**Hand-over after the customer visit: short AC servo motor with absolute encoder**

The customer makes electric motors and drives for packaging and transfer machines. They already sell a 200 V amplifier and need a keyed 0.5 kW servo motor to go with it, 20,000 a year.

**Ratings**
- 2.39 N m at 2000 rpm, 7.16 N m peak, 3000 rpm top speed. The amplifier gives 3.2 A rated and 9.6 A peak.
- Absolute position to 14 bits over a 5 V serial line. A reversal must not lose a count.
- The amplifier's battery keeps the turn count. It must also survive half an hour with the cable off.
- Axes are level, so nothing has to be held with the power off.

**What it must fit**
- Flange 130 mm square, corners within 165 mm. Four M8 bolts on a 145 mm circle, fitted from behind. Pilot 110 h7, 3 mm high.
- Shaft 24 h6, 55 mm long, 8 mm key, M8 thread in the end.
- Existing cables: power plug for shell size 22, encoder plug for shell size 20.
- At most 135 mm behind the mounting face, and 125 mm from the shaft's axis to the connector faces. At most 5.5 kg.

**Duty**
- Limit loads at the shaft's tip: 980 N sideways and 490 N pushing in.
- Usual belt pull is 600 N at the tip without thrust: 20,000 h at 2000 rpm.
- 0 to 40 °C, no fan. IP65 with plugs mated, apart from the shaft's passage. Some motors sit on gearboxes with oil against the front.

**Their shop**
- Precision sensor work is done in a small clean room, away from the motor line.
- The motor line has no people for hand fitting, so no parts chosen by measurement.

**Cost**
Works cost under EUR 150. They will pay for tools that save machining, but not for a large tool where a simple one will do.

---

**What the shaft and the length demand**

Two requirements pull against each other: 135 mm behind the face, and 980 N at the end of a 55 mm shaft. I put the bearing centres 15 and 67.5 mm behind the face, a span of 52.5 mm with 70 mm of overhang. The front bearing then carries 980 × 122.5 / 52.5 = 2290 N and the rear one 980 × 70 / 52.5 = 1310 N. At the usual 600 N they carry 1400 and 800 N.

**A wide, short motor**

Torque grows with the square of the bore but only in step with the stack's length. With a bore of 79.5 mm and a stack of 25 mm, the rated shear in the gap is 2.39 / (2π × 0.03975² × 0.025) = 9.6 kPa, modest enough to run without a fan. A 50 mm bore at the same shear needs a 63 mm stack and makes the motor about 158 mm long. That breaks the limit.

Overlapping coils lose for the same reason. Their end turns need about 20 mm at each end, and the body grows to about 141 mm. I wind one coil on each of twelve teeth, where the end turns stand out only 9.5 mm. Both bearing hubs reach inside them.

Each coil has 65 turns of 0.71 mm wire, four in series a phase. At about 105 mm a turn, 260 turns of 0.396 mm² copper have 1.2 ohm, so 3.2 A costs 3 × 3.2² × 1.2 = 37 W cold. I estimate 0.82 N m an ampere. Less 0.15 N m of drag, that gives 2.47 N m at 3.2 A. Magnets lose about 0.1% a degree, so 60 degrees more may leave only 2.3 N m. At 3000 rpm the motor generates 0.82 / √3 × 314 = 149 V between lines, which leaves room under 200 V.

**Rotor**

Eight NdFeB shells, 4 mm thick, are bonded to a 70 mm core of sintered steel. Ribs pressed with the core locate them, so no milling is needed. At 3000 rpm each 14 g magnet pulls outward with 0.014 × 314² × 0.037 = 51 N. A 0.25 mm glass band backs up the glue. The running gap is 0.5 mm.

The shaft is C45. Bending at the shoulder of the 24 mm end is 980 N × 50 mm / 1357 mm³ = 36 MPa, and about the same at the keyway's inner end. Notches make it about 80 MPa; C45 bears some 200 MPa in reversed bending. The seal land is to be induction hardened.

**Which bearing holds the rotor**

The front 6206 locates the rotor. Inward thrust runs from a circlip through the bearing to a retainer behind it, held by three M4 screws from the front: 163 N each at 490 N. The rear 6204 slides in its bore against a wave washer of 150 N. That takes up tolerances and heat growth. A shim chosen by measurement could take up the tolerances but not the growth, and the line has nobody to choose it.

With a rating of 19.5 kN, the front bearing lasts (19.5 / 1.4)³ = 2700 million turns, or 22,500 h at 2000 rpm and 600 N. At 980 N it is about 5000 h. A 72 mm bearing would do better, but its retainer and screws would have to grow too. The retainer is already 79 mm across, and the winding's end caps begin at 80.

**Housing in three pieces**

One deep casting would need a large die, and 1.5° of draft over 61 mm adds 1.6 mm a side to be bored away. The cost aim decides for a sawn 6063 extrusion between two cast ends. Its section already holds the tie-bolt holes and the hollow corners for the M8 heads.

The stator is shrunk in with 0.18 mm. Aluminium outgrows steel by about 0.0014 mm a degree on 120 mm, so the smallest fit of 0.14 mm holds to about 120 °C. The fit also widens the frame's ends, so both registers are finished afterwards, true to the stator's bore.

The front bracket's flange is 12 mm thick. In a pressure die that would freeze with pores, so the bracket is A356 from a gravity die. The rear plate is thin and suits a pressure die in A380.

Four M5 × 75 bolts clamp the three together, with 10.5 mm of thread in the bracket. The worst moment at the front joint is 1310 N × 51.5 mm = 67 N m. Four bolts at 5 kN resist tipping with 20 kN × 64 mm = 1280 N m.

**Reading 14 bits behind a loaded shaft**

Tracks of 64 and 63 lines lie at 16 mm radius on a glass disc. With 64 lines divided by 256 there are 16,384 steps, each 2π × 16 / 16,384 = 0.006 mm long. A disc on the motor shaft would be shorter and cheaper, but play in the rear bearing can move it by more than a step when the belt pull changes. It would also bring optical work on to the motor line.

The encoder therefore has its own housing, spindle and two preloaded 688 bearings, and leaves the clean room finished. An Oldham coupling joins it to the shaft, because it goes together blind. A clamped bellows would need a key where none can reach. A plain Oldham slider has play, and 0.004 mm at the wings is already one count. Mine is acetal with four spring tongues that press the wings against stiff flanks.

A 0.1 F supercapacitor keeps the turn count with the cable off. It gives an hour at 28 µA for each volt it may drop. Only its holes are drawn yet.

**Keeping water and oil out**

A 30 × 45 × 7 lip seal faces outward, toward the gearbox's oil. O-rings of 1.5 mm cord sit in 1.15 mm of room at both spigots. Bonded seals close the retainer's screws. Cover and connector base stand on metal stops that squeeze their gaskets from 2 to 1.5 mm.

**Wires and connectors**

Both box receptacles are bought to suit the cables. Three phase leads leave through a bushed hole into a 22 mm high base, with loops so that the receptacle can be lifted for soldering. The encoder's six wires loop in the cover's neck and end in a plug. No wire turns with the shaft.

**Order of assembly and service**

1. Wind and varnish the stator, shrink it in and finish the registers.
2. Build the rotor with retainer and bearings, seat it in the front bracket and tighten the retainer.
3. Lower the frame over the magnets in a fixture, then add wave washer, rear plate and tie bolts.
4. Fit seal, key and power connector.
5. Push on the slider, lower the encoder over its dowel, plug it in and close the cover.
6. Measure the angle between magnets and disc, and store it.

An encoder is changed by taking off the cover, one plug and three screws. The angle must then be stored again.

**Check against the brief**

- Flange 130 mm, bolts on 145 mm, pilot 110 h7, 8 mm key, shell sizes 22 and 20: met.
- Shaft: 55 mm long, but 24 h6 for only 50 mm. The seal, its land and the bearings behind must move back, or the customer agree.
- Length behind the face: met, 120 of 135 mm. Connector face: met, 111 of 125 mm from the axis.
- Mass: 5.0 kg planned, to be weighed.
- Rated and peak torque: to be worked out with warm magnets, with more turns or stack if short, then tested. 3000 rpm on 200 V: to be tested.
- Limit loads: the shaft carries them at 36 MPa, but the front bearing lasts only about 5000 h. This stays open until the customer says for how many hours they act.
- 20,000 h at 600 N: met by rating, 22,500 h at the front bearing. Grease and seal life are to be tested.
- 14 bits, and no count lost on reversal: to be tested, once the tongues' creep at 85 °C is worked out. Contact layout and serial protocol have to come from the customer.
- Turn count on the amplifier's battery, and half an hour without the cable: to be tested, after a sum of the current drawn.
- IP65, and oil at the front: to be tested.
- 40 °C air: to be tested. I estimate 101 °C in the winding and 85 °C in the encoder. The second is the supercapacitor's limit, with nothing to spare: it needs a cooler place or a higher rating.
- Level axes, nothing to hold with the power off: met without a brake.
- No parts chosen by measurement on the motor line: met. Centring the disc under a microscope stays in the clean room.
- Cost: not costed; EUR 150 needs quotes at 20,000 a year. The extruded frame, sintered core and hubs, and cast ends serve it. The encoder's own bearings work against it.

design.py (build123d, millimetres) builds the pieces and their assembly, and ends with product, the parts list, where each made piece names the folder of its shop programs. Its other words: bodies: what moves as one, the first standing still; joins: how the copies of a body hold; joints: a tree, each at 0 in the pose drawn; flexible: thin and springy; cables: drawn only; order: each copy with the way it comes from, and how far; show: about six seconds of the product at work; stands: false if it is held, hung or bolted down; mounted: what a wall, door or bench holds; in_place: wound, tied or threaded where it sits; yearly: how many are made in a year; spec: the ratings, loads, sizes and flows of such a product; drives: what moves each axis; tolerances: datums, sizes and fits that matter, by piece. Part 1 of 3:

FILE: design.py
"""AC servo motor: 0.5 kW at 2000 rpm, 130 mm flange, keyed shaft, 14-bit absolute encoder.

Motor coordinates: z runs along the shaft from the mounting face to the rear, +x is the
connectors' side and +y is up. A name that ends in _AT is a distance behind the mounting face.
"""

from functools import cache
from math import cos, radians, sin, sqrt, tan

from build123d import *


# Shop allowances
STOCK, GRAVITY_STOCK = 0.5, 1  # on the machined faces of pressure and of gravity die castings
CAST_R, GRAVITY_R, PLASTIC_R = 1, 1.5, 0.3  # inside corners
DRAFT, CORE_DRAFT, PLASTIC_DRAFT = 1.5, 3, 0.5
LEAD_IN, MOUTH = 0.5, 0.3  # chamfers of large fits and of small ones
EDGE_BREAK = 0.3  # on cut edges that a hand meets
DRILL_POINT = 140
PITCH = {2: 0.4, 2.5: 0.45, 3: 0.5, 4: 0.7, 5: 0.8, 8: 1.25}
CLEARANCE = {2: 2.2, 2.5: 2.7, 3: 3.4, 4: 4.5, 5: 5.5}
GASKET_T, GASKET_SQUEEZED, STOP_GRIP = 2, 1.5, 0.2  # 50 Shore sheet; it clings to the metal stops that set its squeeze

# Flange and housing outline
SIDE, CORNER_D, CORNER_R, FLANGE_T = 130, 165, 4, 12
BOLT_CIRCLE, BOLT_HOLE = 145, 9
SPOT_FACE_D, SPOT_FACE_DEPTH = 15.5, 1  # for M8 with an ISO 7092 washer
PILOT_D, PILOT_H = 110, 3
DISH_D, DISH_DEPTH = 88, 0.5
NOTCH, NOTCH_R, LUG_R = 42, 13, 1.5  # the hollow corners that clear the mounting bolts
SKIRT, SEAM, EDGE_R, FLANGE_EDGE_R = 15, 1, 1, 0.6
TIE_CIRCLE, TIE_ANGLE, TIE_M, TIE_L = 134, 30, 5, 75
LAND_D, TIE_PAD_D = 128, 11  # the raised faces that the frame seats on
REGISTER_D, REGISTER_DEPTH = 122, 5.5  # the stator's shrink fit widens the frame, so both registers are finished after it, true to the stator's bore
SPIGOT_D, SPIGOT_BORE, SPIGOT_L = REGISTER_D, 114, 5  # h6 in H6
O_RING_BORE, O_RING_CORD = 119, 1.5
O_GROOVE_D, O_GROOVE_W, O_GROOVE_FROM = 119.7, 2, 1.5

# Frame
FRAME_AT, FRAME_L = SKIRT + SEAM, 61
TOP_GROOVES, TOP_GROOVE_W = (21, 27), 2.5
SIDE_GROOVES, SIDE_GROOVE_W = (24.5, 30.5, 36.5), 2
GROOVE_DEPTH, GROOVE_R = 2, 0.4
FRAME_BORE, SHRINK = 118.5, 0.18  # as extruded; the stator's shrink fit, which is made at 160 C and grips up to 120 C at least
FRAME_HOLE_D = 6  # as extruded
LEAD_HOLE_D, LEAD_HOLE_AT, EARTH_AT, EARTH_M = 14, 63.5, 27, 4

# Front bracket
SEAL_BORE, SEAL_D, SEAL_W = 30, 45, 7  # ISO 6194
SEAL_AT = DISH_DEPTH - PILOT_H
SEAL_STOP_D, SEAL_OVERSIZE = 42, 0.2  # ISO 6194
FRONT_BEARING, FRONT_BEARING_AT = (30, 40.5, 62, 16), 7  # 6206: bore, inner ring, outside, width
FRONT_SEAT_D, RELIEF_D, RELIEF_DEPTH = 62.01, 54, 1
HUB_D, BRACKET_FLOOR, RIB_T, RIB_TOP, RIB_PAIR = 71, 3, 2.6, 13, 11
RETAINER_CIRCLE, COUNTERBORE_D = 70, 14
RETAINER_M, RETAINER_SCREW_L, COUNTERBORE_FLOOR = 4, 25, 4
BONDED_SEAL = (4.1, 7.2, 1)  # bore, outside, thickness
SCREW_BOSS_D, COUNTERBORE_BOSS_D, COUNTERBORE_BOSS_TOP = 9, 19, 7
RETAINER_D, RETAINER_T, RETAINER_NIP = 79, 4, 0.25  # the nip outlasts the bearing's 0.12 of width
# The retainer's raised middle clears the bearing's inner ring and rides on the shaft's collar; its peg drops into a notch of the hub
RETAINER_BORE, RETAINER_DISH_D, RETAINER_DISH_H = 37, 50, 0.8
PEG_D, PEG_H, PEG_R, PEG_ANGLE, PEG_NOTCH_W, PEG_NOTCH_DEPTH = 4, 2, 34.5, 180, 4.4, 2.5
RETAINER_AT = FRONT_BEARING_AT + FRONT_BEARING[3]
HUB_END = RETAINER_AT - RETAINER_NIP

# Rear plate; its z counts from the face that seats on the frame
PLATE_AT, PLATE_T = FRAME_AT + FRAME_L, 4
PAD_H, PAD_MARGIN = 0.5, 0.5  # the turned pad under the cover stands proud of the cast back
REAR_BEARING, REAR_BEARING_AT = (20, 28.6, 47, 14), 60.5  # 6204
REAR_SEAT_D, REAR_HUB_D, REAR_HOLE_D = 47.02, 54, 38
REAR_WAVE, WAVE_ROOM, WAVE_PRELOAD = (39, 46, 0.5, 4), 2, 0.3  # bore, outside, thickness, waves
WAVE_AT = REAR_BEARING_AT + REAR_BEARING[3]
ENCODER_SEAT_D, ENCODER_SEAT_DEPTH = 72, 0.5
PLATE_BACK = PLATE_AT + PLATE_T
ENCODER_AT = PLATE_BACK - ENCODER_SEAT_DEPTH
ENCODER_REGISTER_D, ENCODER_REGISTER_DEPTH = 52, 1.5
ENCODER_CIRCLE, ENCODER_ANGLE, ENCODER_M = 64, 60, 3
DOWEL_D, DOWEL_L, DOWEL_DEPTH, DOWEL_ANGLE, DOWEL_SEAT_D, DOWEL_HOLE = 3, 12, 6, 270, 2.98, 3.2  # it enters the encoder's flange before the coupling meets
COVER_CIRCLE, COVER_M = 88, 4
STOP_SEAT_D, STOP_SEAT_DEPTH = 7.75, 1  # the cover's stops find their place in these
PLATE_BOSS_D, PLATE_BOSS_H = 7, 8

# Stator: 12 teeth, a needle-wound coil of 65 turns of 0.71 wire on each
TEETH, FIRST_TOOTH = 12, 15
HALF_PITCH = 180 / TEETH
STATOR_D, STATOR_BORE, SHEET_T, SHEETS = 120, 79.5, 0.5, 50
STATOR_SEAT_D = STATOR_D - SHRINK
STACK_AT, STACK_L = 30, SHEETS * SHEET_T
TOOTH_W, SHOE, YOKE, SLOT_R = 11, 41.5, 53, 0.6  # from the axis: the shoe along the slot's middle, the yoke along the tooth's
LANE = 2.8  # slot opening and the way between two coils, for a needle of 2.2
WELD_NOTCH_D, WELDS, WELD_ANGLE = 3, 4, 30
LINER_T, LINER_PLAY, LINER_OVERHANG = 0.25, 0.05, 3  # the overhang is the creepage path from wire to core at each end
LINED = LINER_PLAY + LINER_T
WEDGE_W, WEDGE_T, WEDGE_WEB, WEDGE_TOP, WEDGE_STOP, WEDGE_LEAD = 8, 0.8, 1.2, 54.3, 1.2, 2  # its head laps the liner by 2.6 a side
CHEEK_T, CHEEK_H, CHEEK_R, INNER_CHEEK, OUTER_CHEEK_W = 1.5, 10, 3, 40, 26
SADDLE_H, SADDLE_R, SADDLE_WALL, POST_W, POST_H = 4, 1, 1.4, 3, 16
STUD_R, STUD_D, STUD_L, STUD_HOLE, STUD_FOOT = 55.5, 2, 2.5, 2.1, 4  # a stud in the yoke locates each insulator
COIL_FROM, COIL_TO, COIL_BORE_W, COIL_END_T = 42.3, YOKE - LINED, TOOTH_W + 2 * LINED, 5.5
COIL_L = STACK_L + 2 * (SADDLE_H + COIL_END_T)

# Rotor: 8 poles
POLES, CORE_D, CORE_RECESS_D, CORE_RECESS_DEPTH = 8, 70, 55, 3
CORE_BORE, CORE_RIB_W, CORE_RIB_H = 32, 2.6, 1
MAGNET_T, MAGNET_W, MAGNET_CROWN_R, GLUE_LINE, BAND_T = 4, 24, 18, 0.05, 0.25
CROWN_CENTRE = CORE_D / 2 + MAGNET_T - MAGNET_CROWN_R
ROTOR_ANGLE = -35

# Shaft
SHAFT_D, SHAFT_OUT, SHAFT_USABLE = 24, 55, 50
KEY_W, KEY_H, KEY_L, KEYWAY_DEPTH, KEY_FROM_TIP = 8, 7, 36, 4, 5  # DIN 6885 A
KEYWAY_W = KEY_W - 0.03  # P9
END_M, END_THREAD, END_DRILLED = 8, 20, 25
SEAL_LAND_D, FRONT_JOURNAL_D, REAR_JOURNAL_D = 29.97, 30.01, 20.01
COLLAR_D, CORE_SEAT_D, REAR_SHOULDER_D = 36, CORE_BORE + 0.04, 26
RIM_D, RIM_AT = 39, 28.5  # the core's shoulder, which also keeps the loose retainer off the magnets
CIRCLIP_T, CIRCLIP_GROOVE_D, CIRCLIP_GROOVE_W, CIRCLIP_D = 1.5, 28.6, 1.6, 35.6  # DIN 471
UNDERCUT_W, UNDERCUT_DEPTH = 2, 0.2  # wheel run-outs
CENTRE_D = 3

# Oldham coupling
COUPLING_BORE, COUPLING_D, COUPLING_T, WING_W, WING_SPAN = 6, 14, 4, 4, 23
COUPLING_FLAT, HUB_FLAT_R, HUB_RELIEF, HUB_LAND = 2.5, 0.3, 0.4, 0.2  # each hub is driven by a flat, and bonded
STUB_D, STUB_FLAT, STUB_FLAT_L = COUPLING_BORE - 0.05, COUPLING_FLAT - 0.03, COUPLING_T - 0.2
SLIDER_D, SLIDER_BORE, SLIDER_SLOT, SLIDER_WEB, WING_GRIP = 23, 19, 3.8, 1.8, 0.3
SLIDER_PLAY, SLIDER_ROOT_R, SLIDER_LEAD = 0.6, 0.25, (1.2, 0.7)  # end play a side, clear of the slots' roots; the lead-in's width and depth
TONGUE_T, TONGUE_FOOT, TONGUE_LEAD = 1.6, 1.5, 0.9  # a spring tongue at each end of a slot: its root, the rim under it, its chamfer
SLIT_W, SLIT_R, TONGUE_WINDOW, SLIDER_WEB_R = 1.2, 0.5, 4.8, 0.5  # the slits beside a tongue, its window in the web, and the web's blend into the rim
DRIVE_HUB_AT = WAVE_AT + 0.5
SLIDER_AT = DRIVE_HUB_AT + COUPLING_T + SLIDER_PLAY + SLIDER_ROOT_R + SLIDER_WEB / 2
DRIVEN_HUB_AT = SLIDER_AT + SLIDER_WEB / 2 + SLIDER_ROOT_R + SLIDER_PLAY

# Encoder
SPINDLE_BEARING, SHIM_BORE, SHIM_D, SHIM_T, SPACER_T = (8, 10.6, 16, 5), 8.1, 10, 0.5, 2  # 688
SPINDLE_WAVE = (13, 15.8, 0.2, 3)  # it pushes the outer rings apart, and takes the play out of both bearings
SHIM_AT = DRIVEN_HUB_AT + COUPLING_T
SPACER_AT = SHIM_AT + SHIM_T + SPINDLE_BEARING[3]
SPINDLE_BEARINGS_AT = (SHIM_AT + SHIM_T, SPACER_AT + SPACER_T)
SPINDLE_SHOULDER_AT = SPINDLE_BEARINGS_AT[1] + SPINDLE_BEARING[3]
SPINDLE_D, SPINDLE_SEAT_D, SPINDLE_LIP_D, SPINDLE_BOSS_D = 8, 16.02, 14, 21
DISC_SHIFT = 0.1  # room to centre the disc on its tracks
DISC_D, DISC_BORE, DISC_T, DISC_AT, DISC_FLANGE_D, DISC_FLANGE_T = 38, 8, 1, 103.8, 16, 2
HOUSING_FLANGE_D, HOUSING_FLANGE_T, HOUSING_SPIGOT_L = 70.5, 3, 1.2
HOUSING_D, HOUSING_BORE, DECK_AT, DECK_T = 55, 48, 100.5, 2.5
BOARD_T, MAIN_BOARD_AT = 1.6, 111
POST_CIRCLE, POST_D, POST_M = 45, 5, 2.5
DETECTOR_ANGLE, DETECTOR_SPAN, DETECTOR_R = 120, 51, (11, 25)
DETECTOR_SCREW_R, DETECTOR_SCREW_ANGLE, DETECTOR_M = 22, 41, 2
TRACK_R, SENSOR_ANGLE = 16, DETECTOR_ANGLE - 14  # the light path through the disc
HEADER_R, HEADER_ANGLE, HEADER_PINS, HEADER_PITCH, HEADER_PIN, HEADER_HOLE = 22, DETECTOR_ANGLE + 16, 10, 1.27, 0.4, 0.65
HEADER_W, HEADER_H, HEADER_TAIL, HEADER_SOCKET_H, HEADER_WIPE = 2.1, 2.5, 0.5, 4.4, 3
FORK_W, FORK_GRIP = 1, 0.2
POCKET_W, POCKET_L, POCKET_DEPTH, POCKET_DRAFT = 4, 14.5, 1, 10
HOLDER_BORE, HOLDER_WALL, HOLDER_ARM_W, HOLDER_TUBE_D, HOLDER_TUBE_L, HOLDER_GAP = 51, 1.4, 7, 6.4, 3.5, 0.3
LED_D, LED_RIM_D, LED_RIM_T, LED_L, LED_PITCH, LED_HOLE = 3, 3.8, 1, 5.16, 2.54, 0.9
HOLD_UP_R, HOLD_UP_ANGLE, HOLD_UP_PITCH, HOLD_UP_HOLE = 18.5, 240, 10, 1.2  # the supercapacitor under the main board, between two posts
SOCKET_X, SOCKET_SIZE, SOCKET_WAYS, SOCKET_PITCH = 22.5, (4.05, 10.75, 4.25), 6, 1.25  # JST GH

# Encoder cover; its z counts from its foot
LENGTH = 120
COVER_AT = PLATE_BACK + GASKET_SQUEEZED
COVER_H, COVER_D, COVER_WALL, COVER_EDGE_R, COVER_DRAFT = LENGTH - COVER_AT, 77, 2.2, 2, 1
FOOT_SIDE, FOOT_D, FOOT_T, FOOT_STOP_D = 82, 101, 3, 7.5
NECK_W, NECK_END_T, NECK_BORE, NECK_R, NECK_LIP = 41, 4.5, 29, 5, 3

# MIL-DTL-5015 box receptacles: flange, hole square, thread, rear body, contact rings (radius, letters), pin
POWER_SHELL = dict(flange=41.3, holes=31.8, thread=34.9, body=31.5, rings=((0, "H"), (9.5, "BCDEFGA")), pin=2.4)  # size 22
SIGNAL_SHELL = dict(flange=38.1, holes=29.4, thread=31.8, body=28.5, rings=((4.3, "NPRST"), (9.3, "ABCDEFGHJKLM")), pin=1.6)  # size 20
SHELL_FLANGE_T, SHELL_FRONT, SHELL_REAR, CUP_L, SHELL_M, SHELL_HOLE = 3, 19.5, 7, 4, 3, 3.2
SHELL_GASKET_T, SHELL_GASKET_SQUEEZED = 1, 0.8
POWER_AT, POWER_FACE, SIGNAL_FACE = 51.5, 111, 81.5
NECK_FACE = SIGNAL_FACE - SHELL_FRONT - SHELL_FLANGE_T - SHELL_GASKET_SQUEEZED
SIGNAL_AT = LENGTH - SIGNAL_SHELL["flange"] / 2
NECK_MIDDLE = SIGNAL_AT - COVER_AT

# Connector base; its x runs along the motor, from the receptacle's centre
BASE_FOOT = SIDE / 2 + GASKET_SQUEEZED
BASE_H = POWER_FACE - SHELL_FRONT - SHELL_FLANGE_T - BASE_FOOT
BASE_FRONT, BASE_REAR, BASE_W, BASE_R, BASE_WALL, BASE_TUBE_D, BASE_PIN_D, BASE_STOP_D = -33, 22.5, 45, 4, 3, 10.5, 4.6, 6
# The receptacle is piloted in the base and seats on its metal, over an O-ring
BASE_HOLE_D, SHELL_O_RING_BORE, SHELL_GROOVE_D, SHELL_GROOVE_DEPTH = POWER_SHELL["body"] + 0.2, 31, 35.6, 1.15
BUSH_BORE, BUSH_RIM_D, BUSH_RIM_T, BUSH_L, BUSH_OVERSIZE = 12, 15.5, 1, 5, 0.3
LUG_D, LUG_T, LUG_L, LUG_BARREL_D = 8, 0.8, 12, 4
EARTH_WASHER = (4.3, 9, 0.5)  # DIN 137: bore, outside, thickness pressed flat

# Screw lengths
COVER_SCREW_L, ENCODER_SCREW_L, BOARD_SCREW_L, DETECTOR_SCREW_L = 12, 8, 6, 5
BASE_SCREW_L, RECEPTACLE_SCREW_L, EARTH_SCREW_L = 30, 8, 6

# Blind threads: full thread, drilled depth
COVER_THREAD, ENCODER_THREAD, FRAME_THREAD, POST_THREAD = (7.6, 9), (6, 7), (4.8, 5.6), (5.2, 6.5)


def polar(r, angle):
    return r * cos(radians(angle)), r * sin(radians(angle))


def ring(diameter, count, first=0):
    """Points evenly spaced on a circle."""
    return [polar(diameter / 2, first + 360 * k / count) for k in range(count)]


def square(side):
    """The four corners of a square about the origin."""
    return [(a * side / 2, b * side / 2) for a, b in ((1, 1), (-1, 1), (-1, -1), (1, -1))]


def turned(corners, angle):
    """Corners (x, y) or (x, y, radius), turned about the origin."""
    c, s = polar(1, angle)
    return [(x * c - y * s, x * s + y * c, *r) for x, y, *r in corners]


def mirrored(corners):
    """The corners' images across the x axis, in the order that closes an outline."""
    return [(x, -y, *r) for x, y, *r in corners[::-1]]


def lean(height, angle=DRAFT):
    return height * tan(radians(angle))


def outline(corners, plane=Plane.XY):
    """A closed sketch through corners (x, y) or (x, y, radius)."""
    with BuildSketch(plane) as shape:
        with BuildLine():
            Polyline([c[:2] for c in corners], close=True)
        make_face()
        for radius in sorted({c[2] for c in corners if len(c) > 2}):
            spots = [Vector(c[:2]) for c in corners if c[2:] == (radius,)]
            fillet([v for v in shape.vertices() if any((Vector(v) - s).length < 1e-4 for s in spots)], radius)
    return shape.sketch


def section(corners):
    """A half section (radius, z), to be revolved about z."""
    return outline(corners, Plane.XZ)


def inside_corners(part, within):
    """The sharp inside corners of a part that lie within this radius of its axis."""
    faces, corners = {}, ShapeList()
    for face in part.faces():
        for edge in face.edges():
            faces.setdefault(edge, []).append(face)
    for edge, pair in faces.items():
        middle = edge @ 0.5
        if Vector(middle.X, middle.Y).length < within:
            first, second = (face.normal_at(middle) for face in (pair[0], pair[-1]))
            onward = second - first * second.dot(first)
            if onward.length > 0.3 and pair[0].distance_to(middle + onward.normalized() * 0.05) < 0.01:
                corners.append(edge)
    return corners


def blind_thread(d, thread, drilled):
    """The room of a tapped hole that goes down from z = 0 and ends in the drill's point."""
    core = (d - PITCH[d]) / 2
    with BuildPart() as hole:
        revolve(section([(0, 0), (d / 2, 0), (d / 2, -thread), (core, -thread), (core, -drilled), (0, -drilled - core / tan(radians(DRILL_POINT / 2)))]))
    return hole.part


TIE_HOLES = ring(TIE_CIRCLE, 4, TIE_ANGLE)
FRAME_HOLES = TIE_HOLES + ring(TIE_CIRCLE, 4, 90 - TIE_ANGLE)
BOLT_HOLES = ring(BOLT_CIRCLE, 4, 45)
RETAINER_HOLES = ring(RETAINER_CIRCLE, 3)
COVER_HOLES = ring(COVER_CIRCLE, 4, 45)
ENCODER_HOLES = ring(ENCODER_CIRCLE, 3, ENCODER_ANGLE)
DOWEL = polar(ENCODER_CIRCLE / 2, DOWEL_ANGLE)
PEG = polar(PEG_R, PEG_ANGLE)
POSTS = ring(POST_CIRCLE, 3, ENCODER_ANGLE)
DETECTOR_HOLES = [polar(DETECTOR_SCREW_R, DETECTOR_ANGLE + side * DETECTOR_SCREW_ANGLE) for side in (-1, 1)]
SENSOR = polar(TRACK_R, SENSOR_ANGLE)
HOLD_UP = polar(HOLD_UP_R, HOLD_UP_ANGLE)
HEADER = Location(polar(HEADER_R, HEADER_ANGLE), HEADER_ANGLE)


# ---------------------------------------------------------------- housing


def housing_corners(grooved=False):
    """The square with hollow corners that skirt, frame and rear plate share; the frame has grooves too."""
    half, corners = SIDE / 2, []
    for quarter in range(4):
        centres, width = (TOP_GROOVES, TOP_GROOVE_W) if quarter % 2 else (SIDE_GROOVES, SIDE_GROOVE_W)
        side = [(half, -NOTCH, LUG_R)]
        for centre in sorted([*centres, *(-c for c in centres)]) if grooved else ():
            a, b, floor = centre - width / 2, centre + width / 2, half - GROOVE_DEPTH
            side += [(half, a, GROOVE_R), (floor, a, GROOVE_R), (floor, b, GROOVE_R), (half, b, GROOVE_R)]
        side += [(half, NOTCH, LUG_R), (NOTCH, NOTCH, NOTCH_R)]
        for _ in range(quarter):
            side = [(-y, x, r) for x, y, r in side]
        corners += side
    return corners


def flange_outline(margin=0):
    """The square with clipped corners."""
    with BuildSketch() as shape:
        Rectangle(SIDE + 2 * margin, SIDE + 2 * margin)
        Circle(CORNER_D / 2 + margin, mode=Mode.INTERSECT)
        fillet(shape.vertices(), CORNER_R)
    return shape.sketch


def land(plane):
    """The ring and the four bolt pads on which a bracket meets the frame."""
    with BuildSketch(plane) as shape:
        Circle(LAND_D / 2)
        with Locations(TIE_HOLES):
            Circle(TIE_PAD_D / 2)
    return shape.sketch


def spigot_contour(seat, way):
    """From the tip of a bracket's spigot to the rim of its land; way is +1 if it points to the rear."""
    r, tip = SPIGOT_D / 2, seat + way * SPIGOT_L
    return [(SPIGOT_BORE / 2 - 1, tip), (r - LEAD_IN, tip), (r, tip - way * LEAD_IN), (r, seat), (TIE_CIRCLE / 2 + TIE_PAD_D / 2 + 1, seat)]


def spigot_cut(seat, way):
    """What is turned off round a spigot, with the O-ring's groove."""
    contour = spigot_contour(seat, way)
    a, b, r = seat + way * O_GROOVE_FROM, seat + way * (O_GROOVE_FROM + O_GROOVE_W), SPIGOT_D / 2
    clear = seat + way * (SPIGOT_L + 2)
    groove = [(r, b), (O_GROOVE_D / 2, b), (O_GROOVE_D / 2, a), (r, a)]
    return section([*contour[:3], *groove, *contour[3:], (contour[-1][0], clear), (contour[0][0], clear)])


FRONT_FACE = [(DISH_D / 2, -PILOT_H), (PILOT_D / 2 - LEAD_IN, -PILOT_H), (PILOT_D / 2, LEAD_IN - PILOT_H), (PILOT_D / 2, 0), (CORNER_D / 2 + 1, 0)]
SEAL_SEAT = [(DISH_D / 2 + DISH_DEPTH, -PILOT_H), (DISH_D / 2, SEAL_AT), (SEAL_D / 2 + LEAD_IN, SEAL_AT), (SEAL_D / 2, SEAL_AT + LEAD_IN),
             (SEAL_D / 2, SEAL_AT + SEAL_W), (SEAL_STOP_D / 2, SEAL_AT + SEAL_W)]
FRONT_SEAT = [(RETAINER_CIRCLE / 2 + SCREW_BOSS_D / 2 + 1, HUB_END), (FRONT_SEAT_D / 2 + LEAD_IN, HUB_END), (FRONT_SEAT_D / 2, HUB_END - LEAD_IN),
              (FRONT_SEAT_D / 2, FRONT_BEARING_AT), (RELIEF_D / 2, FRONT_BEARING_AT), (RELIEF_D / 2, FRONT_BEARING_AT - RELIEF_DEPTH),
              (SEAL_STOP_D / 2, FRONT_BEARING_AT - RELIEF_DEPTH), (SEAL_STOP_D / 2, SEAL_AT + SEAL_W)]


def coil_room(top):
    """The hollow of the front bracket, less its hub, the bosses for the retainer's screws and the ribs."""
    wall, hub, height = SPIGOT_BORE / 2, HUB_D / 2, top - BRACKET_FLOOR
    rib_l, rib_w = wall - hub + 6, RIB_T + 2 * lean(RIB_TOP - BRACKET_FLOOR, CORE_DRAFT)
    floor = Plane.XY.offset(BRACKET_FLOOR)
    with BuildPart() as room:
        revolve(section([(hub, top), (wall + lean(top - FRAME_AT - SPIGOT_L, CORE_DRAFT), top), (wall - lean(FRAME_AT + SPIGOT_L - BRACKET_FLOOR, CORE_DRAFT), BRACKET_FLOOR, 3),
                         (hub + lean(height), BRACKET_FLOOR, 3)]))
        for d, to, draft in ((COUNTERBORE_BOSS_D, COUNTERBORE_BOSS_TOP, CORE_DRAFT), (SCREW_BOSS_D + 2 * lean(height), top, DRAFT)):
            with BuildSketch(floor):
                with Locations(RETAINER_HOLES):
                    Circle(d / 2)
            extrude(amount=to - BRACKET_FLOOR, taper=draft, mode=Mode.SUBTRACT)
        # A pair of ribs at each boss, and a single one between
        with BuildSketch(floor):
            with PolarLocations((wall + hub) / 2, 3):
                with GridLocations(0, RIB_PAIR, 1, 2):
                    Rectangle(rib_l, rib_w)
            with PolarLocations((wall + hub) / 2, 3, 60):
                Rectangle(rib_l, rib_w)
        extrude(amount=RIB_TOP - BRACKET_FLOOR, taper=CORE_DRAFT, mode=Mode.SUBTRACT)
    return room.part


@cache
def front_bracket_casting():
    """Flange, skirt, spigot and a ribbed bearing hub; the die parts at the mounting face."""
    # The 12 mm flange is too thick for a pressure die, so it is poured in a gravity die
    stock = GRAVITY_STOCK
    front, rim_top, hub_top = -PILOT_H - stock, FRAME_AT + SPIGOT_L + stock, HUB_END + stock
    with BuildPart() as casting:
        extrude(Plane.XY.offset(-stock) * flange_outline(lean(stock)), amount=SKIRT + stock, taper=DRAFT)
        with BuildSketch(Plane.XY.offset(SKIRT)):
            with Locations(square(2 * NOTCH + SIDE / 2)):
                RectangleRounded(SIDE / 2, SIDE / 2, NOTCH_R)
        extrude(amount=FLANGE_T - SKIRT, taper=CORE_DRAFT, mode=Mode.SUBTRACT)
        fillet(inside_corners(casting.part, CORNER_D), GRAVITY_R)
        rim = casting.edges().filter_by_position(Axis.Z, FLANGE_T - 0.01, FLANGE_T + 0.01)
        fillet([edge for edge in rim if Vector((edge @ 0.5).X, (edge @ 0.5).Y).length > CORNER_D / 2 - 0.5], FLANGE_EDGE_R)
        extrude(land(Plane.XY.offset(SKIRT)), amount=SEAM + stock)
        # Pilot, spigot and the hub's end
        pilot, spigot, hub = PILOT_D / 2 + stock, SPIGOT_D / 2 + stock, SPIGOT_BORE / 2 - 1
        revolve(section([(0, front), (pilot, front), (pilot + lean(PILOT_H), -stock), (0, -stock)]))
        revolve(section([(0, FRAME_AT), (spigot + lean(SPIGOT_L), FRAME_AT), (spigot, rim_top), (hub, rim_top), (hub, hub_top), (0, hub_top)]))
        fillet(inside_corners(casting.part, spigot + 1), GRAVITY_R)
        add(coil_room(hub_top), mode=Mode.SUBTRACT)
        fillet(inside_corners(casting.part, spigot), GRAVITY_R)
        # Cored bore and counterbores
        seal, stop, seat = SEAL_D / 2 - stock, SEAL_STOP_D / 2 - stock, FRONT_SEAT_D / 2 - stock
        seal_floor, floor = SEAL_AT + SEAL_W - stock, FRONT_BEARING_AT + stock
        revolve(section([(0, front), (seal + lean(SEAL_W, CORE_DRAFT) / 2, front), (seal - lean(SEAL_W, CORE_DRAFT) / 2, seal_floor, CAST_R), (stop, seal_floor),
                         (stop + lean(floor - seal_floor, CORE_DRAFT), floor), (seat - lean(hub_top - floor) / 2, floor, 2), (seat + lean(hub_top - floor) / 2, hub_top), (0, hub_top)]),
                mode=Mode.SUBTRACT)
        with BuildSketch(Plane.XY.offset(front)):
            with Locations(RETAINER_HOLES):
                Circle(COUNTERBORE_D / 2 - stock)
        extrude(amount=COUNTERBORE_FLOOR + PILOT_H, taper=CORE_DRAFT, mode=Mode.SUBTRACT)
        fillet(casting.edges(Select.LAST).group_by(Axis.Z)[-1], GRAVITY_R)
    return casting.part


def make_front_bracket():
    with BuildPart() as bracket:
        add(front_bracket_casting())
        front, back = -PILOT_H - 2, HUB_END + 2
        revolve(section([(0, front), (FRONT_FACE[-1][0], front), *FRONT_FACE[:0:-1], *SEAL_SEAT, *FRONT_SEAT[-2::-1], (FRONT_SEAT[0][0], back), (0, back)]), mode=Mode.SUBTRACT)
        revolve(spigot_cut(FRAME_AT, 1), mode=Mode.SUBTRACT)
        chamfer(bracket.faces().filter_by(Plane.XY).filter_by_position(Axis.Z, -0.01, 0.01)[0].outer_wire().edges(), EDGE_BREAK)
        with BuildSketch(Plane.XY.offset(FLANGE_T - SPOT_FACE_DEPTH)):
            with Locations(BOLT_HOLES):
                Circle(SPOT_FACE_D / 2)
        extrude(amount=SKIRT, mode=Mode.SUBTRACT)
        with Locations(BOLT_HOLES):
            Hole(BOLT_HOLE / 2)
        chamfer(bracket.edges(Select.LAST).filter_by(GeomType.CIRCLE), EDGE_BREAK)
        with BuildSketch(Plane.XY.offset(HUB_END)):
            with PolarLocations(PEG_R + PEG_D / 2, 1, PEG_ANGLE):
                SlotCenterToCenter(PEG_D, PEG_NOTCH_W)
        extrude(amount=-PEG_NOTCH_DEPTH, mode=Mode.SUBTRACT)
        with Locations(TIE_HOLES):
            Hole(TIE_M / 2)
        chamfer(bracket.edges(Select.LAST).filter_by(GeomType.CIRCLE).group_by(Axis.Z)[0], EDGE_BREAK)
        with Locations(Plane.XY.offset(SEAL_AT).location * Rotation(180, 0, 0)):
            with Locations(RETAINER_HOLES):
                CounterBoreHole(CLEARANCE[RETAINER_M] / 2, COUNTERBORE_D / 2, COUNTERBORE_FLOOR - SEAL_AT)
        chamfer(bracket.edges(Select.LAST).filter_by(GeomType.CIRCLE).group_by(Axis.Z)[0], EDGE_BREAK)
    return bracket.part


def pad_place(at, across=0, out=SIDE / 2):
    """A place on the connectors' side: z points away from the motor, x to its rear."""
    return Location(Plane((out, across, at), x_dir=(0, 0, 1), z_dir=(1, 0, 0)))


STATOR_SHOULDER = STACK_AT - FRAME_AT
FRAME_FRONT_BORE = [(REGISTER_D / 2 + LEAD_IN, 0), (REGISTER_D / 2, 2 * LEAD_IN), (REGISTER_D / 2, REGISTER_DEPTH), (FRAME_BORE / 2 - 1, REGISTER_DEPTH)]
FRAME_REAR_BORE = [*((r, FRAME_L - z) for r, z in FRAME_FRONT_BORE[:3]), (STATOR_SEAT_D / 2 + LEAD_IN, FRAME_L - REGISTER_DEPTH),
                   (STATOR_SEAT_D / 2, FRAME_L - REGISTER_DEPTH - 2 * LEAD_IN), (STATOR_SEAT_D / 2, STATOR_SHOULDER), (FRAME_BORE / 2 - 1, STATOR_SHOULDER)]
BASE_HOLES = [(POWER_AT + along - FRAME_AT, across) for along, across in square(POWER_SHELL["holes"])]


def make_frame():
    with BuildPart() as frame:
        with BuildSketch():
            add(outline(housing_corners(grooved=True)))
            Circle(FRAME_BORE / 2, mode=Mode.SUBTRACT)
            with Locations(FRAME_HOLES):
                Circle(FRAME_HOLE_D / 2, mode=Mode.SUBTRACT)
        extrude(amount=FRAME_L)
        chamfer([edge for end in frame.faces().filter_by(Plane.XY) for edge in end.outer_wire().edges()], EDGE_BREAK)
        revolve(section([(0, 0), *FRAME_FRONT_BORE, *FRAME_REAR_BORE[::-1], (0, FRAME_L)]), mode=Mode.SUBTRACT)
        with Locations([pad_place(*hole) for hole in BASE_HOLES]):
            add(blind_thread(SHELL_M, *FRAME_THREAD), mode=Mode.SUBTRACT)
        with Locations(pad_place(LEAD_HOLE_AT - FRAME_AT)):
            Hole(LEAD_HOLE_D / 2, SIDE / 4)
        with Locations(pad_place(EARTH_AT - FRAME_AT)):
            Hole(EARTH_M / 2, SIDE / 4)
    return frame.part


REAR_HUB_END, WAVE_SEAT, ENCODER_FACE = REAR_BEARING_AT - PLATE_AT, WAVE_AT + WAVE_ROOM - PLATE_AT, ENCODER_AT - PLATE_AT
REAR_SEAT = [(REAR_HUB_D / 2 + 1, REAR_HUB_END), (REAR_SEAT_D / 2 + LEAD_IN, REAR_HUB_END), (REAR_SEAT_D / 2, REAR_HUB_END + LEAD_IN),
             (REAR_SEAT_D / 2, WAVE_SEAT), (REAR_HOLE_D / 2, WAVE_SEAT)]
ENCODER_SEAT = [(ENCODER_SEAT_D / 2 + ENCODER_SEAT_DEPTH, PLATE_T), (ENCODER_SEAT_D / 2, ENCODER_FACE), (ENCODER_REGISTER_D / 2 + 0.3, ENCODER_FACE),
                (ENCODER_REGISTER_D / 2, ENCODER_FACE - 0.3), (ENCODER_REGISTER_D / 2, ENCODER_FACE - ENCODER_REGISTER_DEPTH),
                (REAR_HOLE_D / 2, ENCODER_FACE - ENCODER_REGISTER_DEPTH), (REAR_HOLE_D / 2, WAVE_SEAT)]


@cache
def rear_plate_casting():
    """A thin plate with spigot, bearing hub and bosses, and a pad on its back; the die parts at the rim's front edge."""
    tip, hub_end, boss = -SPIGOT_L - STOCK, REAR_HUB_END, PLATE_BOSS_D + 2 * lean(PLATE_BOSS_H, CORE_DRAFT)
    with BuildPart() as casting:
        extrude(outline(housing_corners(), Plane.XY.offset(SEAM)), amount=PLATE_T - PAD_H - SEAM, dir=(0, 0, 1), taper=CORE_DRAFT)
        fillet(casting.edges().group_by(Axis.Z)[-1], EDGE_R)
        extrude(land(Plane.XY.offset(SEAM)), amount=-SEAM - STOCK)
        outer, inner, hub = SPIGOT_D / 2 + STOCK, SPIGOT_BORE / 2, REAR_HUB_D / 2
        revolve(section([(0, 0), (outer + lean(SPIGOT_L), 0), (outer, tip), (0, tip)]))
        revolve(section([(0, tip), (inner, tip), (inner - lean(-tip, CORE_DRAFT), 0, 1.5), (0, 0)]), mode=Mode.SUBTRACT)
        root = hub + lean(-hub_end)
        revolve(section([(0, SEAM), (root + 2, SEAM), (root + 2, 0), (root, 0, 1.5), (hub, hub_end), (0, hub_end)]))
        with BuildSketch():
            with Locations(COVER_HOLES):
                Circle(boss / 2)
            with PolarLocations(ENCODER_CIRCLE / 2 - boss / 2, 3, ENCODER_ANGLE):
                SlotCenterToCenter(boss, boss - 1)
            with PolarLocations(ENCODER_CIRCLE / 2 - boss / 2, 1, DOWEL_ANGLE):
                SlotCenterToCenter(boss, boss - 1)
        extrude(amount=-PLATE_BOSS_H, taper=CORE_DRAFT)
        fillet(inside_corners(casting.part, outer + 1), CAST_R)
        extrude(Plane.XY.offset(PLATE_T - PAD_H) * foot_outline(PAD_MARGIN), amount=PAD_H + STOCK, taper=CORE_DRAFT)
        seat, hole, floor = REAR_SEAT_D / 2 - STOCK, REAR_HOLE_D / 2 - STOCK, WAVE_SEAT - STOCK
        revolve(section([(0, hub_end), (seat + lean(floor - hub_end) / 2, hub_end), (seat - lean(floor - hub_end) / 2, floor, 0.8), (hole, floor),
                         (hole - lean(SEAM - floor, CORE_DRAFT), SEAM), (hole, PLATE_T + STOCK), (0, PLATE_T + STOCK)]), mode=Mode.SUBTRACT)
    return casting.part


def make_rear_plate():
    with BuildPart() as plate:
        add(rear_plate_casting())
        split(bisect_by=Plane.XY.offset(PLATE_T), keep=Keep.BOTTOM)
        front = REAR_HUB_END - 1
        revolve(section([(0, front), (REAR_SEAT[0][0], front), *REAR_SEAT, *ENCODER_SEAT[-2::-1], (0, PLATE_T)]), mode=Mode.SUBTRACT)
        revolve(spigot_cut(0, -1), mode=Mode.SUBTRACT)
        with Locations(TIE_HOLES):
            Hole(CLEARANCE[TIE_M] / 2)
        with Locations([(x, y, PLATE_T) for x, y in COVER_HOLES]):
            Hole(STOP_SEAT_D / 2, STOP_SEAT_DEPTH)
        chamfer(plate.edges(Select.LAST).filter_by(GeomType.CIRCLE).group_by(Axis.Z)[-1], MOUTH)
        with Locations([(x, y, PLATE_T - STOP_SEAT_DEPTH) for x, y in COVER_HOLES]):
            add(blind_thread(COVER_M, *COVER_THREAD), mode=Mode.SUBTRACT)
        with Locations((*DOWEL, ENCODER_FACE)):
            CounterSinkHole(DOWEL_SEAT_D / 2, DOWEL_SEAT_D / 2 + MOUTH, ENCODER_FACE + PLATE_BOSS_H, 90)
        with Locations([(x, y, ENCODER_FACE) for x, y in ENCODER_HOLES]):
            add(blind_thread(ENCODER_M, *ENCODER_THREAD), mode=Mode.SUBTRACT)
    return plate.part


def make_bearing_retainer():
    """A flat ring with an embossed middle and a half-sheared peg."""
    bore, dish, rim = RETAINER_BORE / 2, RETAINER_DISH_D / 2, RETAINER_D / 2
    face = [(bore, RETAINER_DISH_H), (dish, RETAINER_DISH_H), (dish + RETAINER_DISH_H, 0), (rim, 0)]
    with BuildPart() as retainer:
        revolve(section([*face, *((r, z + RETAINER_T) for r, z in face[::-1])]))
        with BuildSketch():
            with Locations(PEG):
                Circle(PEG_D / 2)
        extrude(amount=-PEG_H)
        with Locations((*PEG, RETAINER_T)):
            Hole(PEG_D / 2, PEG_H)
        with Locations(RETAINER_HOLES):
            Hole(RETAINER_M / 2)
    return retainer.part


# ---------------------------------------------------------------- stator


def beside_lane(u):
    """How far the needle's lane lies from a tooth's middle, at u from the axis."""
    return u * tan(radians(HALF_PITCH)) - LANE / 2 / cos(radians(HALF_PITCH))


def slot_wall(inset=0):
    """The wall of a slot that lies on +x, from lip to lip by way of shoe, tooth and yoke."""
    c, s = polar(1, HALF_PITCH)
    shoe, flank, yoke, r = SHOE + inset, TOOTH_W / 2 + inset, YOKE - inset, SLOT_R - inset
    side = [(shoe, LANE / 2), (shoe, (shoe * s - flank) / c, r), *turned([(yoke, -flank, r)], HALF_PITCH)]
    return [*side, (yoke / c, 0, r), *mirrored(side)]


def slot_corners():
    """The slot, run out into the bore."""
    mouth = [(STATOR_BORE / 2 - 3, LANE / 2), (SHOE, LANE / 2, SLOT_R / 2)]
    return [*mouth, *slot_wall()[1:-1], *mirrored(mouth)]


def make_stator_lamination():
    with BuildPart() as lamination:
        with BuildSketch():
            Circle(STATOR_D / 2)
            Circle(STATOR_BORE / 2, mode=Mode.SUBTRACT)
            with PolarLocations(0, TEETH, HALF_PITCH):
                add(outline(slot_corners()), mode=Mode.SUBTRACT)
            with PolarLocations(STATOR_D / 2, WELDS, WELD_ANGLE):
                Circle(WELD_NOTCH_D / 2, mode=Mode.SUBTRACT)
            with PolarLocations(STUD_R, TEETH):
                Circle(STUD_HOLE / 2, mode=Mode.SUBTRACT)
        extrude(amount=SHEET_T)
    return lamination.part


LINER_L = STACK_L + 2 * LINER_OVERHANG


def make_slot_liner():
    """One folded sheet that covers all of a slot's iron, and stands out of the stack at both ends."""
    with BuildPart() as liner:
        extrude(outline([*slot_wall(LINER_PLAY), *slot_wall(LINED)[::-1]]), amount=LINER_L, dir=(0, 0, 1))
    return liner.part


WEDGE_SEAT = SHOE + LINED
WEDGE_H = WEDGE_TOP - WEDGE_SEAT


def make_slot_wedge():
    """Its head shuts the slot and its web parts the two phases, end turns and all. It lies along x with its head on z = 0, and a step at its rear stops on the liner."""
    half, step = COIL_L / 2, LINER_L / 2
    nose = [(half, WEDGE_W / 2), (WEDGE_LEAD - half, WEDGE_W / 2), (-half, WEDGE_W / 2 - WEDGE_LEAD)]
    slope = lean(WEDGE_H + WEDGE_STOP, PLASTIC_DRAFT)
    with BuildPart() as wedge:
        with BuildSketch():
            Rectangle(COIL_L, WEDGE_WEB + slope)
        extrude(amount=WEDGE_H + WEDGE_STOP, taper=PLASTIC_DRAFT)
        back = [(step + lean(WEDGE_STOP, CORE_DRAFT), WEDGE_H + WEDGE_STOP), (step, WEDGE_H), (WEDGE_LEAD - half, WEDGE_H), (-half, WEDGE_H - WEDGE_LEAD), (-half, WEDGE_H + WEDGE_STOP)]
        extrude(outline(back, Plane.XZ), amount=WEDGE_W, both=True, mode=Mode.SUBTRACT)
        extrude(outline([*nose, *mirrored(nose)]), amount=WEDGE_T, dir=(0, 0, 1))
        fillet(wedge.edges().filter_by(Axis.X).filter_by_position(Axis.Z, WEDGE_T - 0.01, WEDGE_T + 0.01).filter_by_position(Axis.Y, -WEDGE_WEB, WEDGE_WEB), PLASTIC_R)
    return wedge.part


@cache
def insulator():
    """The end of the tooth on +x: a hollow saddle between two cheeks. It keeps within the iron's outline, so that the liners lap its sides."""
    c, s = polar(1, HALF_PITCH)
    flank = TOOTH_W / 2
    back = flank - SADDLE_WALL
    wing = [((SHOE - back * s) / c, back), *turned([(SHOE, -LANE / 2), (INNER_CHEEK - 1, -LANE / 2)], HALF_PITCH)]
    with BuildPart() as cap:
        with BuildSketch():
            with Locations((YOKE + CHEEK_T / 2, 0)):
                Rectangle(CHEEK_T, OUTER_CHEEK_W)
        extrude(amount=CHEEK_H, taper=PLASTIC_DRAFT)
        fillet(cap.edges().group_by(Axis.Z)[-1].filter_by(Axis.X), CHEEK_R)
        with BuildSketch():
            add(outline([*wing, *mirrored(wing)]))
            Circle(INNER_CHEEK, mode=Mode.SUBTRACT)
        extrude(amount=CHEEK_H, taper=PLASTIC_DRAFT)
        top = flank - lean(SADDLE_H, PLASTIC_DRAFT)
        saddle = outline([(-flank, 0), (flank, 0), (top, SADDLE_H, SADDLE_R), (-top, SADDLE_H, SADDLE_R)], Plane.YZ.offset(SHOE - 1))
        extrude(saddle, amount=YOKE + CHEEK_T / 2 - SHOE + 1, dir=(1, 0, 0))
        with BuildSketch():
            with Locations((STUD_R, 0)):
                Circle(STUD_FOOT / 2)
        extrude(amount=CHEEK_T, taper=2 * PLASTIC_DRAFT)
        fillet(inside_corners(cap.part, STATOR_D), PLASTIC_R)
        with BuildSketch():
            with Locations(((SHOE + YOKE) / 2, 0)):
                RectangleRounded(YOKE - SHOE - SADDLE_WALL, 2 * back, SADDLE_R)
        extrude(amount=SADDLE_H - SADDLE_WALL, taper=2 * PLASTIC_DRAFT, mode=Mode.SUBTRACT)
        fillet(cap.edges(Select.LAST).group_by(Axis.Z)[-1], PLASTIC_R)
        with BuildSketch():
            with Locations((STUD_R, 0)):
                Circle(STUD_D / 2)
        extrude(amount=-STUD_L, taper=PLASTIC_DRAFT)
        chamfer(cap.edges().group_by(Axis.Z)[0], PLASTIC_R)
    return cap.part


def make_front_insulator():
    with BuildPart() as cap:
        add(insulator())
    return cap.part


def make_rear_insulator():
    """With a post that the links and leads are laced to."""
    with BuildPart() as cap:
        add(insulator())
        with BuildSketch(Plane.XY.offset(CHEEK_H)):
            with Locations((YOKE + CHEEK_T / 2, 0)):
                Rectangle(CHEEK_T - 2 * lean(CHEEK_H, PLASTIC_DRAFT), POST_W)
        extrude(amount=POST_H - CHEEK_H, taper=PLASTIC_DRAFT)
    return cap.part


def make_coil():
    """The wound wire as one body, on the tooth on +x. Each side has 57 mm2 up to the needle's lane: 45% of it is copper."""
    with BuildPart() as coil:
        for u in (COIL_FROM, COIL_TO):
            with BuildSketch(Plane.YZ.offset(u)):
                RectangleRounded(2 * beside_lane(u), COIL_L, COIL_END_T + SADDLE_R)
        loft(ruled=True)
        with BuildSketch(Plane.YZ.offset(COIL_FROM)):
            RectangleRounded(COIL_BORE_W, STACK_L + 2 * SADDLE_H, SADDLE_R)
        extrude(amount=COIL_TO - COIL_FROM, mode=Mode.SUBTRACT)
        fillet([edge for face in coil.faces().filter_by(Axis.X) for wire in face.inner_wires() for edge in wire.edges()], SLOT_R - LINED)
    return coil.part


# ---------------------------------------------------------------- rotor

SHAFT_SHOULDER_AT = SHAFT_USABLE - SHAFT_OUT
CORE_HUB_L = STACK_L - CORE_RECESS_DEPTH
SHAFT_END_AT = DRIVE_HUB_AT + COUPLING_T
KEY_AT = KEY_FROM_TIP + KEY_L / 2 - SHAFT_OUT
CIRCLIP_GROOVE_AT = FRONT_BEARING_AT - CIRCLIP_GROOVE_W
# Diameter, from, to: the steps of the shaft from each end up to its rim
SHAFT_FRONT = [(SHAFT_D, -SHAFT_OUT, SHAFT_SHOULDER_AT), (SEAL_LAND_D, SHAFT_SHOULDER_AT, CIRCLIP_GROOVE_AT), (FRONT_JOURNAL_D, CIRCLIP_GROOVE_AT, RETAINER_AT),
               (COLLAR_D, RETAINER_AT, RIM_AT)]
SHAFT_REAR = [(STUB_D, SHAFT_END_AT, DRIVE_HUB_AT), (REAR_JOURNAL_D, DRIVE_HUB_AT, REAR_BEARING_AT), (REAR_SHOULDER_D, REAR_BEARING_AT, STACK_AT + CORE_HUB_L),
              (CORE_SEAT_D, STACK_AT + CORE_HUB_L, STACK_AT)]
# Root diameter, from, width
SHAFT_GROOVES = [(CIRCLIP_GROOVE_D, CIRCLIP_GROOVE_AT, CIRCLIP_GROOVE_W), (FRONT_BEARING[0] - 2 * UNDERCUT_DEPTH, RETAINER_AT - UNDERCUT_W, UNDERCUT_W),
                 (CORE_BORE - 2 * UNDERCUT_DEPTH, STACK_AT, UNDERCUT_W), (REAR_BEARING[0] - 2 * UNDERCUT_DEPTH, REAR_BEARING_AT, UNDERCUT_W)]
TIP_FILLET = 0.8


def stepped(steps, stock=lambda d: 0):
    """The contour (radius, z) of steps that rise from an end of the shaft to its rim, each with a lead-in; stock: what is left on a radius."""
    points, before, way = [], 0, 1 if steps[0][2] > steps[0][1] else -1
    for d, start, end in [*steps, (RIM_D, steps[-1][2], steps[-1][2] + way * 1.2 * LEAD_IN)]:
        r = d / 2 + stock(d)
        if d - before > 2 * LEAD_IN:
            points += [(d / 2 - LEAD_IN, start), (r, start + way * (LEAD_IN + stock(d)))]
        else:
            points.append((r, start + way * CIRCLIP_GROOVE_W))
        points.append((r, end, TIP_FILLET) if d == SHAFT_D else (r, end))
        before = d
    return points


def stub_flat(end, way):
    """What is milled off a coupling stub; way is +1 if the stub runs from its end toward +z."""
    with BuildPart() as flat:
        with BuildSketch(Plane.XY.offset(end)):
            with Locations((STUB_FLAT, 0)):
                Rectangle(STUB_D, STUB_D, align=(Align.MIN, Align.CENTER))
        extrude(amount=way * STUB_FLAT_L)
    return flat.part


def make_shaft():
    front, rear = stepped(SHAFT_FRONT), stepped(SHAFT_REAR)
    with BuildPart() as shaft:
        revolve(section([(0, -SHAFT_OUT), *front, *rear[::-1], (CENTRE_D / 2, SHAFT_END_AT), (0, SHAFT_END_AT - CENTRE_D / 2 / tan(radians(30)))]))
        for root, start, width in SHAFT_GROOVES:
            revolve(section([(root / 2, start), (COLLAR_D, start), (COLLAR_D, start + width), (root / 2, start + width)]), mode=Mode.SUBTRACT)
        with Locations(Location((0, 0, -SHAFT_OUT), (180, 0, 0))):
            add(blind_thread(END_M, END_THREAD, END_DRILLED), mode=Mode.SUBTRACT)
        mouth = END_M / 2 + LEAD_IN
        revolve(section([(0, -SHAFT_OUT), (mouth, -SHAFT_OUT), (0, mouth / tan(radians(30)) - SHAFT_OUT)]), mode=Mode.SUBTRACT)
        with BuildSketch(Plane.YZ.offset(SHAFT_D / 2 - KEYWAY_DEPTH)):
            with Locations((0, KEY_AT)):
                SlotOverall(KEY_L, KEYWAY_W, rotation=90)
        extrude(amount=KEY_H, mode=Mode.SUBTRACT)
        add(stub_flat(SHAFT_END_AT, -1), mode=Mode.SUBTRACT)
    return shaft.part

def make_key():
    with BuildPart() as key:
        with BuildSketch():
            SlotOverall(KEY_L, KEY_W)
        extrude(amount=KEY_H)
        chamfer(key.edges().filter_by(Axis.Z, reverse=True), 0.3)
    return key.part


def core_outline():
    """The rotor core seen from its end, with a locating rib between each two magnets."""
    with BuildSketch() as shape:
        Circle(CORE_D / 2)
        with PolarLocations(CORE_D / 2, POLES, 180 / POLES):
            RectangleRounded(2 * CORE_RIB_H, CORE_RIB_W, 0.4)
    return shape.sketch


CORE_SEAT = [(CORE_BORE / 2 + LEAD_IN, 0), (CORE_BORE / 2, LEAD_IN), (CORE_BORE / 2, CORE_HUB_L)]


def make_rotor_core():
    with BuildPart() as core:
        extrude(core_outline(), amount=STACK_L)
        r = CORE_RECESS_D / 2
        revolve(section([(0, 0), *CORE_SEAT, (r - lean(CORE_RECESS_DEPTH, 10), CORE_HUB_L, 1), (r, STACK_L), (0, STACK_L)]), mode=Mode.SUBTRACT)
    return core.part


def make_magnet():
    """A shell for the pole on +x; its edges are thinned against cogging."""
    with BuildPart() as magnet:
        with BuildSketch():
            with Locations((CROWN_CENTRE, 0)):
                Circle(MAGNET_CROWN_R)
            Rectangle(CORE_D, MAGNET_W, align=(Align.MIN, Align.CENTER), mode=Mode.INTERSECT)
            Circle(CORE_D / 2 + GLUE_LINE, mode=Mode.SUBTRACT)
        extrude(amount=STACK_L)
    return magnet.part


def make_magnet_band():
    """Tape drawn tight over the crowns of the magnets."""
    with BuildPart() as band:
        with BuildSketch():
            for radius, mode in ((MAGNET_CROWN_R + BAND_T, Mode.ADD), (MAGNET_CROWN_R, Mode.SUBTRACT)):
                corners = ring(2 * (CROWN_CENTRE + radius / cos(radians(180 / POLES))), POLES)
                add(outline([(x, y, radius) for x, y in corners]), mode=mode)
        extrude(amount=STACK_L)
    return band.part


def hub_outline():
    with BuildSketch() as shape:
        Circle(COUPLING_D / 2)
        RectangleRounded(WING_SPAN, WING_W, 0.5)
        fillet([v for v in shape.vertices() if abs(Vector(v).length - COUPLING_D / 2) < 1e-4 and abs(v.Y) > 1], 0.5)
    return shape.sketch


def hub_bore():
    with BuildSketch() as shape:
        Circle(COUPLING_BORE / 2)
        split(bisect_by=Plane.YZ.offset(COUPLING_FLAT), keep=Keep.BOTTOM)
        fillet(shape.vertices().group_by(Axis.X)[-1], HUB_FLAT_R)
    return shape.sketch


def make_coupling_hub():
    """Both mouths of its bore are relieved: they lead the stub in, and clear its root."""
    land = COUPLING_BORE / 2 + HUB_LAND
    with BuildPart() as hub:
        extrude(hub_outline(), amount=COUPLING_T)
        extrude(hub_bore(), amount=COUPLING_T, mode=Mode.SUBTRACT)
        for face, way in ((0, 1), (COUPLING_T, -1)):
            revolve(section([(0, face), (land + HUB_RELIEF, face), (land, face + way * HUB_RELIEF), (0, face + way * HUB_RELIEF)]), mode=Mode.SUBTRACT)
    return hub.part


SLIDER_HALF = SLIDER_SLOT + SLIDER_WEB / 2
TONGUE_ROOT = TONGUE_FOOT - SLIDER_HALF
TONGUE_FACE = WING_GRIP - WING_W / 2
TONGUE_X = TONGUE_FACE + lean(SLIDER_WEB / 2 - TONGUE_ROOT) - TONGUE_T / 2


def slider_slot(way):
    """A slot with one stiff flank and, between two slits, one tongue; way is +1 for the one along y in the upper face, -1 for the one along x in the lower."""
    flank, root, tip = WING_W / 2, SLIDER_WEB / 2, SLIDER_HALF - SLIDER_LEAD[1]
    front, back = TONGUE_X + TONGUE_T / 2, TONGUE_X - TONGUE_T / 2
    corners = [(flank + SLIDER_LEAD[0], SLIDER_HALF), (flank, tip), (flank, root, SLIDER_ROOT_R),
               (front + SLIT_W + lean(root - TONGUE_ROOT), root), (front + SLIT_W, TONGUE_ROOT, SLIT_R), (front, TONGUE_ROOT, SLIT_R),
               (TONGUE_FACE, root), (TONGUE_FACE, tip - TONGUE_LEAD), (TONGUE_FACE - TONGUE_LEAD, tip), (back + lean(tip - TONGUE_ROOT), tip),
               (back, TONGUE_ROOT, SLIT_R), (back - SLIT_W, TONGUE_ROOT, SLIT_R), (back - SLIT_W - lean(SLIDER_HALF - TONGUE_ROOT), SLIDER_HALF)]
    with BuildPart() as slot:
        extrude(outline([(x, way * z, *radius) for x, z, *radius in corners], Plane.XZ if way > 0 else Plane.YZ), amount=SLIDER_D, both=True)
    return slot.part


def make_coupling_slider():
    """A ring on a web, with a slot across each face, the one square to the other. Tongues, drawn free, press the wings on the stiff flanks, so that the encoder has no backlash."""
    outer, inner, slant = SLIDER_D / 2, SLIDER_BORE / 2, lean(SLIDER_HALF)
    with BuildPart() as rim:
        revolve(section([(inner + slant, -SLIDER_HALF), (outer - slant, -SLIDER_HALF), (outer, 0), (outer - slant, SLIDER_HALF), (inner + slant, SLIDER_HALF), (inner, 0)]))
        for way in (-1, 1):
            add(slider_slot(way), mode=Mode.SUBTRACT)
    with BuildPart() as slider:
        Cylinder((inner + outer) / 2, SLIDER_WEB)
        with BuildSketch(Plane.XY.offset(-SLIDER_WEB / 2)):
            with Locations((TONGUE_X, inner), (TONGUE_X, -inner), (inner, TONGUE_X), (-inner, TONGUE_X)):
                RectangleRounded(TONGUE_WINDOW, TONGUE_WINDOW, SLIT_R)
        windows = extrude(amount=SLIDER_WEB / 2, taper=DRAFT, mode=Mode.SUBTRACT)
        mirror(windows, about=Plane.XY, mode=Mode.SUBTRACT)
        add(rim.part)
        fillet([e for e in slider.edges().filter_by(GeomType.CIRCLE) if abs(e.radius - inner - lean(SLIDER_WEB / 2)) < 1e-4], SLIDER_WEB_R)
    return slider.part


# ---------------------------------------------------------------- encoder

DECK, POST_TOP = DECK_AT - ENCODER_AT, MAIN_BOARD_AT - ENCODER_AT
BOSS_END, SPINDLE_LIP = SPINDLE_BEARINGS_AT[0] - ENCODER_AT, SPINDLE_SHOULDER_AT - ENCODER_AT
HOUSING_SPIGOT_R = ENCODER_REGISTER_D / 2 - 0.015
HOUSING_FOOT = [(HOUSING_BORE / 2 - 1, -HOUSING_SPIGOT_L), (HOUSING_SPIGOT_R - 0.3, -HOUSING_SPIGOT_L), (HOUSING_SPIGOT_R, 0.3 - HOUSING_SPIGOT_L),
                (HOUSING_SPIGOT_R, 0), (HOUSING_FLANGE_D / 2 + 1, 0)]
SPINDLE_SEAT = [(SPINDLE_BOSS_D / 2 + 1, BOSS_END), (SPINDLE_SEAT_D / 2 + LEAD_IN, BOSS_END), (SPINDLE_SEAT_D / 2, BOSS_END + LEAD_IN),
                (SPINDLE_SEAT_D / 2, SPINDLE_LIP), (SPINDLE_LIP_D / 2, SPINDLE_LIP), (SPINDLE_LIP_D / 2, DECK + 1)]


@cache
def encoder_housing_casting():
    """A hat over the coupling, with a bearing boss under its deck and three posts on it; the die parts under the flange."""
    under, foot, boss_end = DECK - DECK_T, -HOUSING_SPIGOT_L - STOCK, BOSS_END - STOCK
    flange, wall, bore, boss, seat = HOUSING_FLANGE_D / 2, HOUSING_D / 2, HOUSING_BORE / 2, SPINDLE_BOSS_D / 2, SPINDLE_SEAT_D / 2 - STOCK
    lip, spigot = SPINDLE_LIP_D / 2 - STOCK, HOUSING_SPIGOT_R + STOCK
    with BuildPart() as casting:
        revolve(section([(lip, DECK), (wall, DECK), (wall + lean(DECK - HOUSING_FLANGE_T), HOUSING_FLANGE_T, 0.8), (flange - lean(HOUSING_FLANGE_T), HOUSING_FLANGE_T),
                         (flange, -STOCK), (spigot + lean(HOUSING_SPIGOT_L), -STOCK), (spigot, foot), (bore + lean(under - foot, 2), foot), (bore, under, 1.5),
                         (boss + lean(under - boss_end, 2), under, 1.5), (boss, boss_end), (seat + lean(SPINDLE_LIP - boss_end) / 2, boss_end),
                         (seat - lean(SPINDLE_LIP - boss_end) / 2, SPINDLE_LIP - STOCK), (lip + lean(DECK - SPINDLE_LIP, CORE_DRAFT), SPINDLE_LIP - STOCK)]))
        with BuildSketch(Plane.XY.offset(DECK)):
            with Locations(POSTS):
                Circle(POST_D / 2 + lean(POST_TOP - DECK))
        extrude(amount=POST_TOP - DECK, taper=DRAFT)
        # Pads under the deck, for the threads of the detector's screws
        with BuildSketch(Plane.XY.offset(under)):
            with Locations(DETECTOR_HOLES):
                Circle(POST_D / 2 + 1)
        extrude(amount=-DECK_T / 2, taper=CORE_DRAFT)
        # A pocket keeps the deck off the soldered ends of the header
        with BuildSketch(Plane.XY.offset(DECK)):
            with Locations(HEADER):
                RectangleRounded(POCKET_W, POCKET_L, 1.5)
        extrude(amount=-POCKET_DEPTH, taper=POCKET_DRAFT, mode=Mode.SUBTRACT)
    return casting.part
